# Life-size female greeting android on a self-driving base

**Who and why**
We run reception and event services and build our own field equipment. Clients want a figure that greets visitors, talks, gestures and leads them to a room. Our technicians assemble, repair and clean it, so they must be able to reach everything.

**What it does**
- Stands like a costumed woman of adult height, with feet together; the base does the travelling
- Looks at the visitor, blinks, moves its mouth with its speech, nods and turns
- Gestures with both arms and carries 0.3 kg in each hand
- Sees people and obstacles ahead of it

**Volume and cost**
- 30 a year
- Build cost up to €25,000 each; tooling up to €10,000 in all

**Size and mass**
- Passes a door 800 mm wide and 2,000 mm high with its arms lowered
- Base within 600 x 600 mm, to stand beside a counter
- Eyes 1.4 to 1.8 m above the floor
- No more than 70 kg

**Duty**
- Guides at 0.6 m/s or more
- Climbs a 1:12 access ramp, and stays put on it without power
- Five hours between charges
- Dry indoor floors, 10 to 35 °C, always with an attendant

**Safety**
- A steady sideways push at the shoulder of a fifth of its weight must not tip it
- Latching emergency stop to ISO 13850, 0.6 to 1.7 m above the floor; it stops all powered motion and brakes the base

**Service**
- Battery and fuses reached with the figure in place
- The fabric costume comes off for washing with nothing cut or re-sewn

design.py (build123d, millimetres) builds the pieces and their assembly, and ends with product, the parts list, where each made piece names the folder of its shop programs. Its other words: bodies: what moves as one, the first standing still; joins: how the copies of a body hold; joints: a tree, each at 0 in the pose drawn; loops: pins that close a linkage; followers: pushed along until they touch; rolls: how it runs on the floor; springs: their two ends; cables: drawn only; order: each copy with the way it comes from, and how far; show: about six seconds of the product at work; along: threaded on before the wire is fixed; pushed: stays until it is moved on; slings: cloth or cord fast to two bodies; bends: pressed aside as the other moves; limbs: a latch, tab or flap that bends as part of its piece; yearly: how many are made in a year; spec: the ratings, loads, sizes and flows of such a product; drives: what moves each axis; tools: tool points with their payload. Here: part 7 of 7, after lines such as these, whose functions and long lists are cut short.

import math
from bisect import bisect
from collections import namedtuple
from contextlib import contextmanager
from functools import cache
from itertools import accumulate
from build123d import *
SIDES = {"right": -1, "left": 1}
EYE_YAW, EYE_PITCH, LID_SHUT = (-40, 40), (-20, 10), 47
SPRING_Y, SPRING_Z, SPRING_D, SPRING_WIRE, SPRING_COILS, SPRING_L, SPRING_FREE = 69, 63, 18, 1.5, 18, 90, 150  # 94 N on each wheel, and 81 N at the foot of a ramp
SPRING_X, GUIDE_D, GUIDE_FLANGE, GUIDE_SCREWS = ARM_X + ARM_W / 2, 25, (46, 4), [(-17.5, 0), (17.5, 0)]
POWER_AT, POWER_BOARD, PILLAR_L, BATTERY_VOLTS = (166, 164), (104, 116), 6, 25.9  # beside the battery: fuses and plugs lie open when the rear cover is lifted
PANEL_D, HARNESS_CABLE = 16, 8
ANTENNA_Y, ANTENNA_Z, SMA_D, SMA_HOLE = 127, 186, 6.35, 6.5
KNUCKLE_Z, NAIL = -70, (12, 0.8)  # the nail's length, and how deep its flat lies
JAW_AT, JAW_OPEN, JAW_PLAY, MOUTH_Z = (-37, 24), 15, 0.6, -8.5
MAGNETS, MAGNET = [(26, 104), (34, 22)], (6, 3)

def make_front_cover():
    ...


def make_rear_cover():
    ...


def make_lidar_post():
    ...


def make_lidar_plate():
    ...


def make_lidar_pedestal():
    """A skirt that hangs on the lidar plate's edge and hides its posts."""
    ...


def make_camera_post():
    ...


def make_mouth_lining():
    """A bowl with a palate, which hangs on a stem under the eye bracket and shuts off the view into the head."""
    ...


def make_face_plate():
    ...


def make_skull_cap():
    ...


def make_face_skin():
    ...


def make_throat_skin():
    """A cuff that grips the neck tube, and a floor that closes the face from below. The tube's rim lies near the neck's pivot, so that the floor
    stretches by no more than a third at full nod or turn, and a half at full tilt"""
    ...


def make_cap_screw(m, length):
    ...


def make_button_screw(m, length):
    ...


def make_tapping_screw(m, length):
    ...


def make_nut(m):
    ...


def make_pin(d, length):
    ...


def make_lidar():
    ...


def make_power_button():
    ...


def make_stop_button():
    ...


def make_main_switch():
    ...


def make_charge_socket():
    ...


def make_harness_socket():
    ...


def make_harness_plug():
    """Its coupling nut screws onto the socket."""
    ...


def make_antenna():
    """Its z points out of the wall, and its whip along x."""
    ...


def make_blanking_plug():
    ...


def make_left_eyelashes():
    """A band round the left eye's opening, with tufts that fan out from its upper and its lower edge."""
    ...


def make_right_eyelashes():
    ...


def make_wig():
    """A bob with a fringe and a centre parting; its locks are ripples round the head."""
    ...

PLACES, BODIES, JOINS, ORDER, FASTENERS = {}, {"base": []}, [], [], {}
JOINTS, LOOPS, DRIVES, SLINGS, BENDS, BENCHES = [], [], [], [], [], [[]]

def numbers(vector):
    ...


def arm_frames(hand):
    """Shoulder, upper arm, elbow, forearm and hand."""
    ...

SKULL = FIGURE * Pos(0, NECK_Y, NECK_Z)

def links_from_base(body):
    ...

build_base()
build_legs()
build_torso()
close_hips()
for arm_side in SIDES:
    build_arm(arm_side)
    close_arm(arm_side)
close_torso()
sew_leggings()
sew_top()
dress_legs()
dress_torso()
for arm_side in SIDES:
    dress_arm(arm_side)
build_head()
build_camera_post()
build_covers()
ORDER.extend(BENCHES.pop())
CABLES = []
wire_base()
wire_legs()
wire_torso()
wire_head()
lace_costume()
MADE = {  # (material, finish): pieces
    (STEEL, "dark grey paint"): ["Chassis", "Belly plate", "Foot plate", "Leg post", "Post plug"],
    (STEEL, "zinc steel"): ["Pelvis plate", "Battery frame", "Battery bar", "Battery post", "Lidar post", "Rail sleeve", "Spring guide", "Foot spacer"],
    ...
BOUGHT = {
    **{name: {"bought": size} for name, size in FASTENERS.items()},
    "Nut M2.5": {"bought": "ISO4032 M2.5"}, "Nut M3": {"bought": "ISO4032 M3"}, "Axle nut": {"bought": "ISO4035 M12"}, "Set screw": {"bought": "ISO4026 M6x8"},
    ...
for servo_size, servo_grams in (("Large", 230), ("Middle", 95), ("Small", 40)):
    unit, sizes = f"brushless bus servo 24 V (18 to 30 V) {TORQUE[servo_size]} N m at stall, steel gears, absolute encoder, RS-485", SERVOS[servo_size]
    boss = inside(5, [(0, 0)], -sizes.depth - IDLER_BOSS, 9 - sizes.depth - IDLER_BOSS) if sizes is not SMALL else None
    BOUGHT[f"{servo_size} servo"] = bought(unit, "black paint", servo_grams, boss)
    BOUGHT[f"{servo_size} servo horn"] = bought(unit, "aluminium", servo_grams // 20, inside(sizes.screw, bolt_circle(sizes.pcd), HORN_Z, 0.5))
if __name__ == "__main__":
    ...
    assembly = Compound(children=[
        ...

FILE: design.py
        *[place * make_mouth_lining() for place in PLACES["Mouth lining"]],  # Mouth lining
        *[place * make_skull_cap() for place in PLACES["Skull cap"]],  # Skull cap
        *[place * make_face_plate() for place in PLACES["Face plate"]],  # Face plate
        *[place * make_pin(*MAGNET) for place in PLACES["Magnet"]],  # Magnet
        *[place * make_face_skin() for place in PLACES["Face skin"]],  # Face skin
        *[place * make_throat_skin() for place in PLACES["Throat skin"]],  # Throat skin
        *[place * make_right_eyelashes() for place in PLACES["Right eyelashes"]],  # Right eyelashes
        *[place * make_left_eyelashes() for place in PLACES["Left eyelashes"]],  # Left eyelashes
        *[place * make_wig() for place in PLACES["Wig"]],  # Wig
        *[place * make_camera_post() for place in PLACES["Camera post"]],  # Camera post
        *[place * make_front_cover() for place in PLACES["Front cover"]],  # Front cover
        *[place * make_lidar_post() for place in PLACES["Lidar post"]],  # Lidar post
        *[place * make_lidar_plate() for place in PLACES["Lidar plate"]],  # Lidar plate
        *[place * make_lidar_pedestal() for place in PLACES["Lidar pedestal"]],  # Lidar pedestal
        *[place * make_lidar() for place in PLACES["Lidar"]],  # Lidar

        *[place * make_rear_cover() for place in PLACES["Rear cover"]],  # Rear cover
        *[place * make_power_button() for place in PLACES["Power button"]],  # Power button
        *[place * make_nut(PANEL_D) for place in PLACES["Panel nut"]],  # Panel nut
        *[place * make_stop_button() for place in PLACES["Stop button"]],  # Stop button
        *[place * make_harness_socket() for place in PLACES["Harness socket"]],  # Harness socket
        *[place * make_harness_plug() for place in PLACES["Harness plug"]],  # Harness plug
        *[place * make_charge_socket() for place in PLACES["Charge socket"]],  # Charge socket
        *[place * make_main_switch() for place in PLACES["Main switch"]],  # Main switch
        *[place * make_antenna() for place in PLACES["Antenna"]],  # Antenna
        *[place * make_blanking_plug() for place in PLACES["Blanking plug"]],  # Blanking plug
        *[place * make_nut(SMA_D) for place in PLACES["Antenna nut"]],  # Antenna nut
        *[place * make_button_screw(3, 5) for place in PLACES["Button screw M3x5"]],  # Button screw M3x5
        *[place * make_button_screw(3, 6) for place in PLACES["Button screw M3x6"]],  # Button screw M3x6
        *[place * make_button_screw(3, 8) for place in PLACES["Button screw M3x8"]],  # Button screw M3x8
        *[place * make_button_screw(3, 10) for place in PLACES["Button screw M3x10"]],  # Button screw M3x10
        *[place * make_button_screw(3, 14) for place in PLACES["Button screw M3x14"]],  # Button screw M3x14
        *[place * make_button_screw(3, 16) for place in PLACES["Button screw M3x16"]],  # Button screw M3x16
        *[place * make_button_screw(3, 20) for place in PLACES["Button screw M3x20"]],  # Button screw M3x20
        *[place * make_button_screw(4, 10) for place in PLACES["Button screw M4x10"]],  # Button screw M4x10
        *[place * make_button_screw(4, 12) for place in PLACES["Button screw M4x12"]],  # Button screw M4x12
        *[place * make_button_screw(4, 14) for place in PLACES["Button screw M4x14"]],  # Button screw M4x14
        *[place * make_button_screw(5, 10) for place in PLACES["Button screw M5x10"]],  # Button screw M5x10
        *[place * make_button_screw(5, 12) for place in PLACES["Button screw M5x12"]],  # Button screw M5x12
        *[place * make_button_screw(6, 12) for place in PLACES["Button screw M6x12"]],  # Button screw M6x12
        *[place * make_cap_screw(2, 4) for place in PLACES["Cap screw M2x4"]],  # Cap screw M2x4
        *[place * make_cap_screw(2, 6) for place in PLACES["Cap screw M2x6"]],  # Cap screw M2x6
        *[place * make_cap_screw(2, 8) for place in PLACES["Cap screw M2x8"]],  # Cap screw M2x8
        *[place * make_cap_screw(2, 30) for place in PLACES["Cap screw M2x30"]],  # Cap screw M2x30
        *[place * make_cap_screw(2.5, 8) for place in PLACES["Cap screw M2.5x8"]],  # Cap screw M2.5x8
        *[place * make_cap_screw(2.5, 40) for place in PLACES["Cap screw M2.5x40"]],  # Cap screw M2.5x40
        *[place * make_cap_screw(2.5, 45) for place in PLACES["Cap screw M2.5x45"]],  # Cap screw M2.5x45
        *[place * make_cap_screw(3, 8) for place in PLACES["Cap screw M3x8"]],  # Cap screw M3x8
        *[place * make_cap_screw(3, 12) for place in PLACES["Cap screw M3x12"]],  # Cap screw M3x12
        *[place * make_cap_screw(3, 45) for place in PLACES["Cap screw M3x45"]],  # Cap screw M3x45
        *[place * make_cap_screw(3, 55) for place in PLACES["Cap screw M3x55"]],  # Cap screw M3x55
        *[place * make_cap_screw(4, 12) for place in PLACES["Cap screw M4x12"]],  # Cap screw M4x12
        *[place * make_cap_screw(4, 35) for place in PLACES["Cap screw M4x35"]],  # Cap screw M4x35
        *[place * make_cap_screw(5, 12) for place in PLACES["Cap screw M5x12"]],  # Cap screw M5x12
        *[place * make_cap_screw(5, 95) for place in PLACES["Cap screw M5x95"]],  # Cap screw M5x95
        *[place * make_cap_screw(5, 120) for place in PLACES["Cap screw M5x120"]],  # Cap screw M5x120
        *[place * make_cap_screw(6, 25) for place in PLACES["Cap screw M6x25"]],  # Cap screw M6x25
        *[place * make_cap_screw(6, 55) for place in PLACES["Cap screw M6x55"]],  # Cap screw M6x55
        *[place * make_cap_screw(8, 12) for place in PLACES["Cap screw M8x12"]],  # Cap screw M8x12
        *[place * make_cap_screw(8, 50) for place in PLACES["Cap screw M8x50"]],  # Cap screw M8x50
        *[place * make_cap_screw(10, 25) for place in PLACES["Cap screw M10x25"]],  # Cap screw M10x25
        *[place * make_tapping_screw(2.2, 6.5) for place in PLACES["Tapping screw 2.2x6.5"]],  # Tapping screw 2.2x6.5
        *[place * make_tapping_screw(2.2, 9.5) for place in PLACES["Tapping screw 2.2x9.5"]],  # Tapping screw 2.2x9.5
        *[place * make_tapping_screw(2.9, 9.5) for place in PLACES["Tapping screw 2.9x9.5"]],  # Tapping screw 2.9x9.5
    ])

product = {
    "name": "Greeting android on a self-driving base",
    "yearly": 30,
    "pieces": {**{name: {"folder": name.lower().replace(" ", "_"), "material": material, "finish": finish} for (material, finish), names in MADE.items() for name in names}, **BOUGHT},
    "bodies": BODIES,
    "joins": JOINS,
    "joints": sorted(JOINTS, key=lambda joint: links_from_base(joint["on"])),
    "loops": LOOPS,
    "drives": DRIVES,
    "slings": SLINGS,
    "bends": BENDS,
    "springs": [{"copy": f"Wheel spring-{n}", "from": ["base", [side * SPRING_X, SPRING_Y, SPRING_Z + SPRING_L]],
                 "to": [f"{hand} swing arm", [side * SPRING_X, SPRING_Y, SPRING_Z]]} for n, (hand, side) in enumerate(SIDES.items(), 1)],
    "limbs": [{"name": "chin", "of": "Face skin-1", "box": [[-80, -150, -50], [80, -20, MOUTH_Z]], "at": numbers((SKULL * Pos(0, *JAW_AT)).position), "axis": [1, 0, 0], "range": [0, JAW_OPEN + 1]}],
    "followers": [{"joint": "chin", "between": ["chin", "Jaw-1"], "pushed": True}],  # the skin's own stretch draws the chin back
    "rolls": {"along": [0, -1, 0], "wheels": [*([f"{hand} wheel", f"Tyre-{n}"] for n, hand in enumerate(SIDES, 1)), *([f"caster wheel {n}", f"Caster wheel-{n}"] for n in range(1, 5))]},
    "tools": [{"on": f"{hand.title()} hand-1", "at": numbers((arm_frames(hand)[4] * Pos(0, 0, KNUCKLE_Z)).position), "payload_kg": 0.3} for hand in SIDES],
    "cables": CABLES,
    "order": ORDER,
    "show": [{"move": {"roll": 300}, "seconds": 1.2},
             {"move": {"waist": -15, "neck yaw": -25, "eye yaw": -20, "right shoulder pitch": 55, "right shoulder roll": 20, "right elbow": 45, "right forearm twist": 15}, "seconds": 1.2},
             {"move": {"right arm twist": -35, "neck roll": 8, "jaw": 8}, "seconds": 0.6},
             {"move": {"right arm twist": 15, "eyelids": LID_SHUT, "jaw": 0}, "seconds": 0.6},
             {"move": {"waist": 15, "neck yaw": 25, "neck roll": 0, "eye yaw": 20, "eyelids": 0, "right shoulder pitch": 0, "right shoulder roll": 0, "right arm twist": 0, "right elbow": 0,
                       "right forearm twist": 0, "left shoulder pitch": 25, "left shoulder roll": 15, "left arm twist": 35, "left elbow": 40, "left forearm twist": -70}, "seconds": 1.4},
             {"move": {"neck pitch": 12, "eye pitch": 8, "jaw": 8}, "seconds": 0.6},
             {"move": {"waist": 0, "neck yaw": 0, "neck pitch": 0, "eye yaw": 0, "eye pitch": 0, "jaw": 0, "left shoulder pitch": 0, "left shoulder roll": 0, "left arm twist": 0,
                       "left elbow": 0, "left forearm twist": 0}, "seconds": 1}],
    "spec": {"grams": 55000, "volts": BATTERY_VOLTS},
}
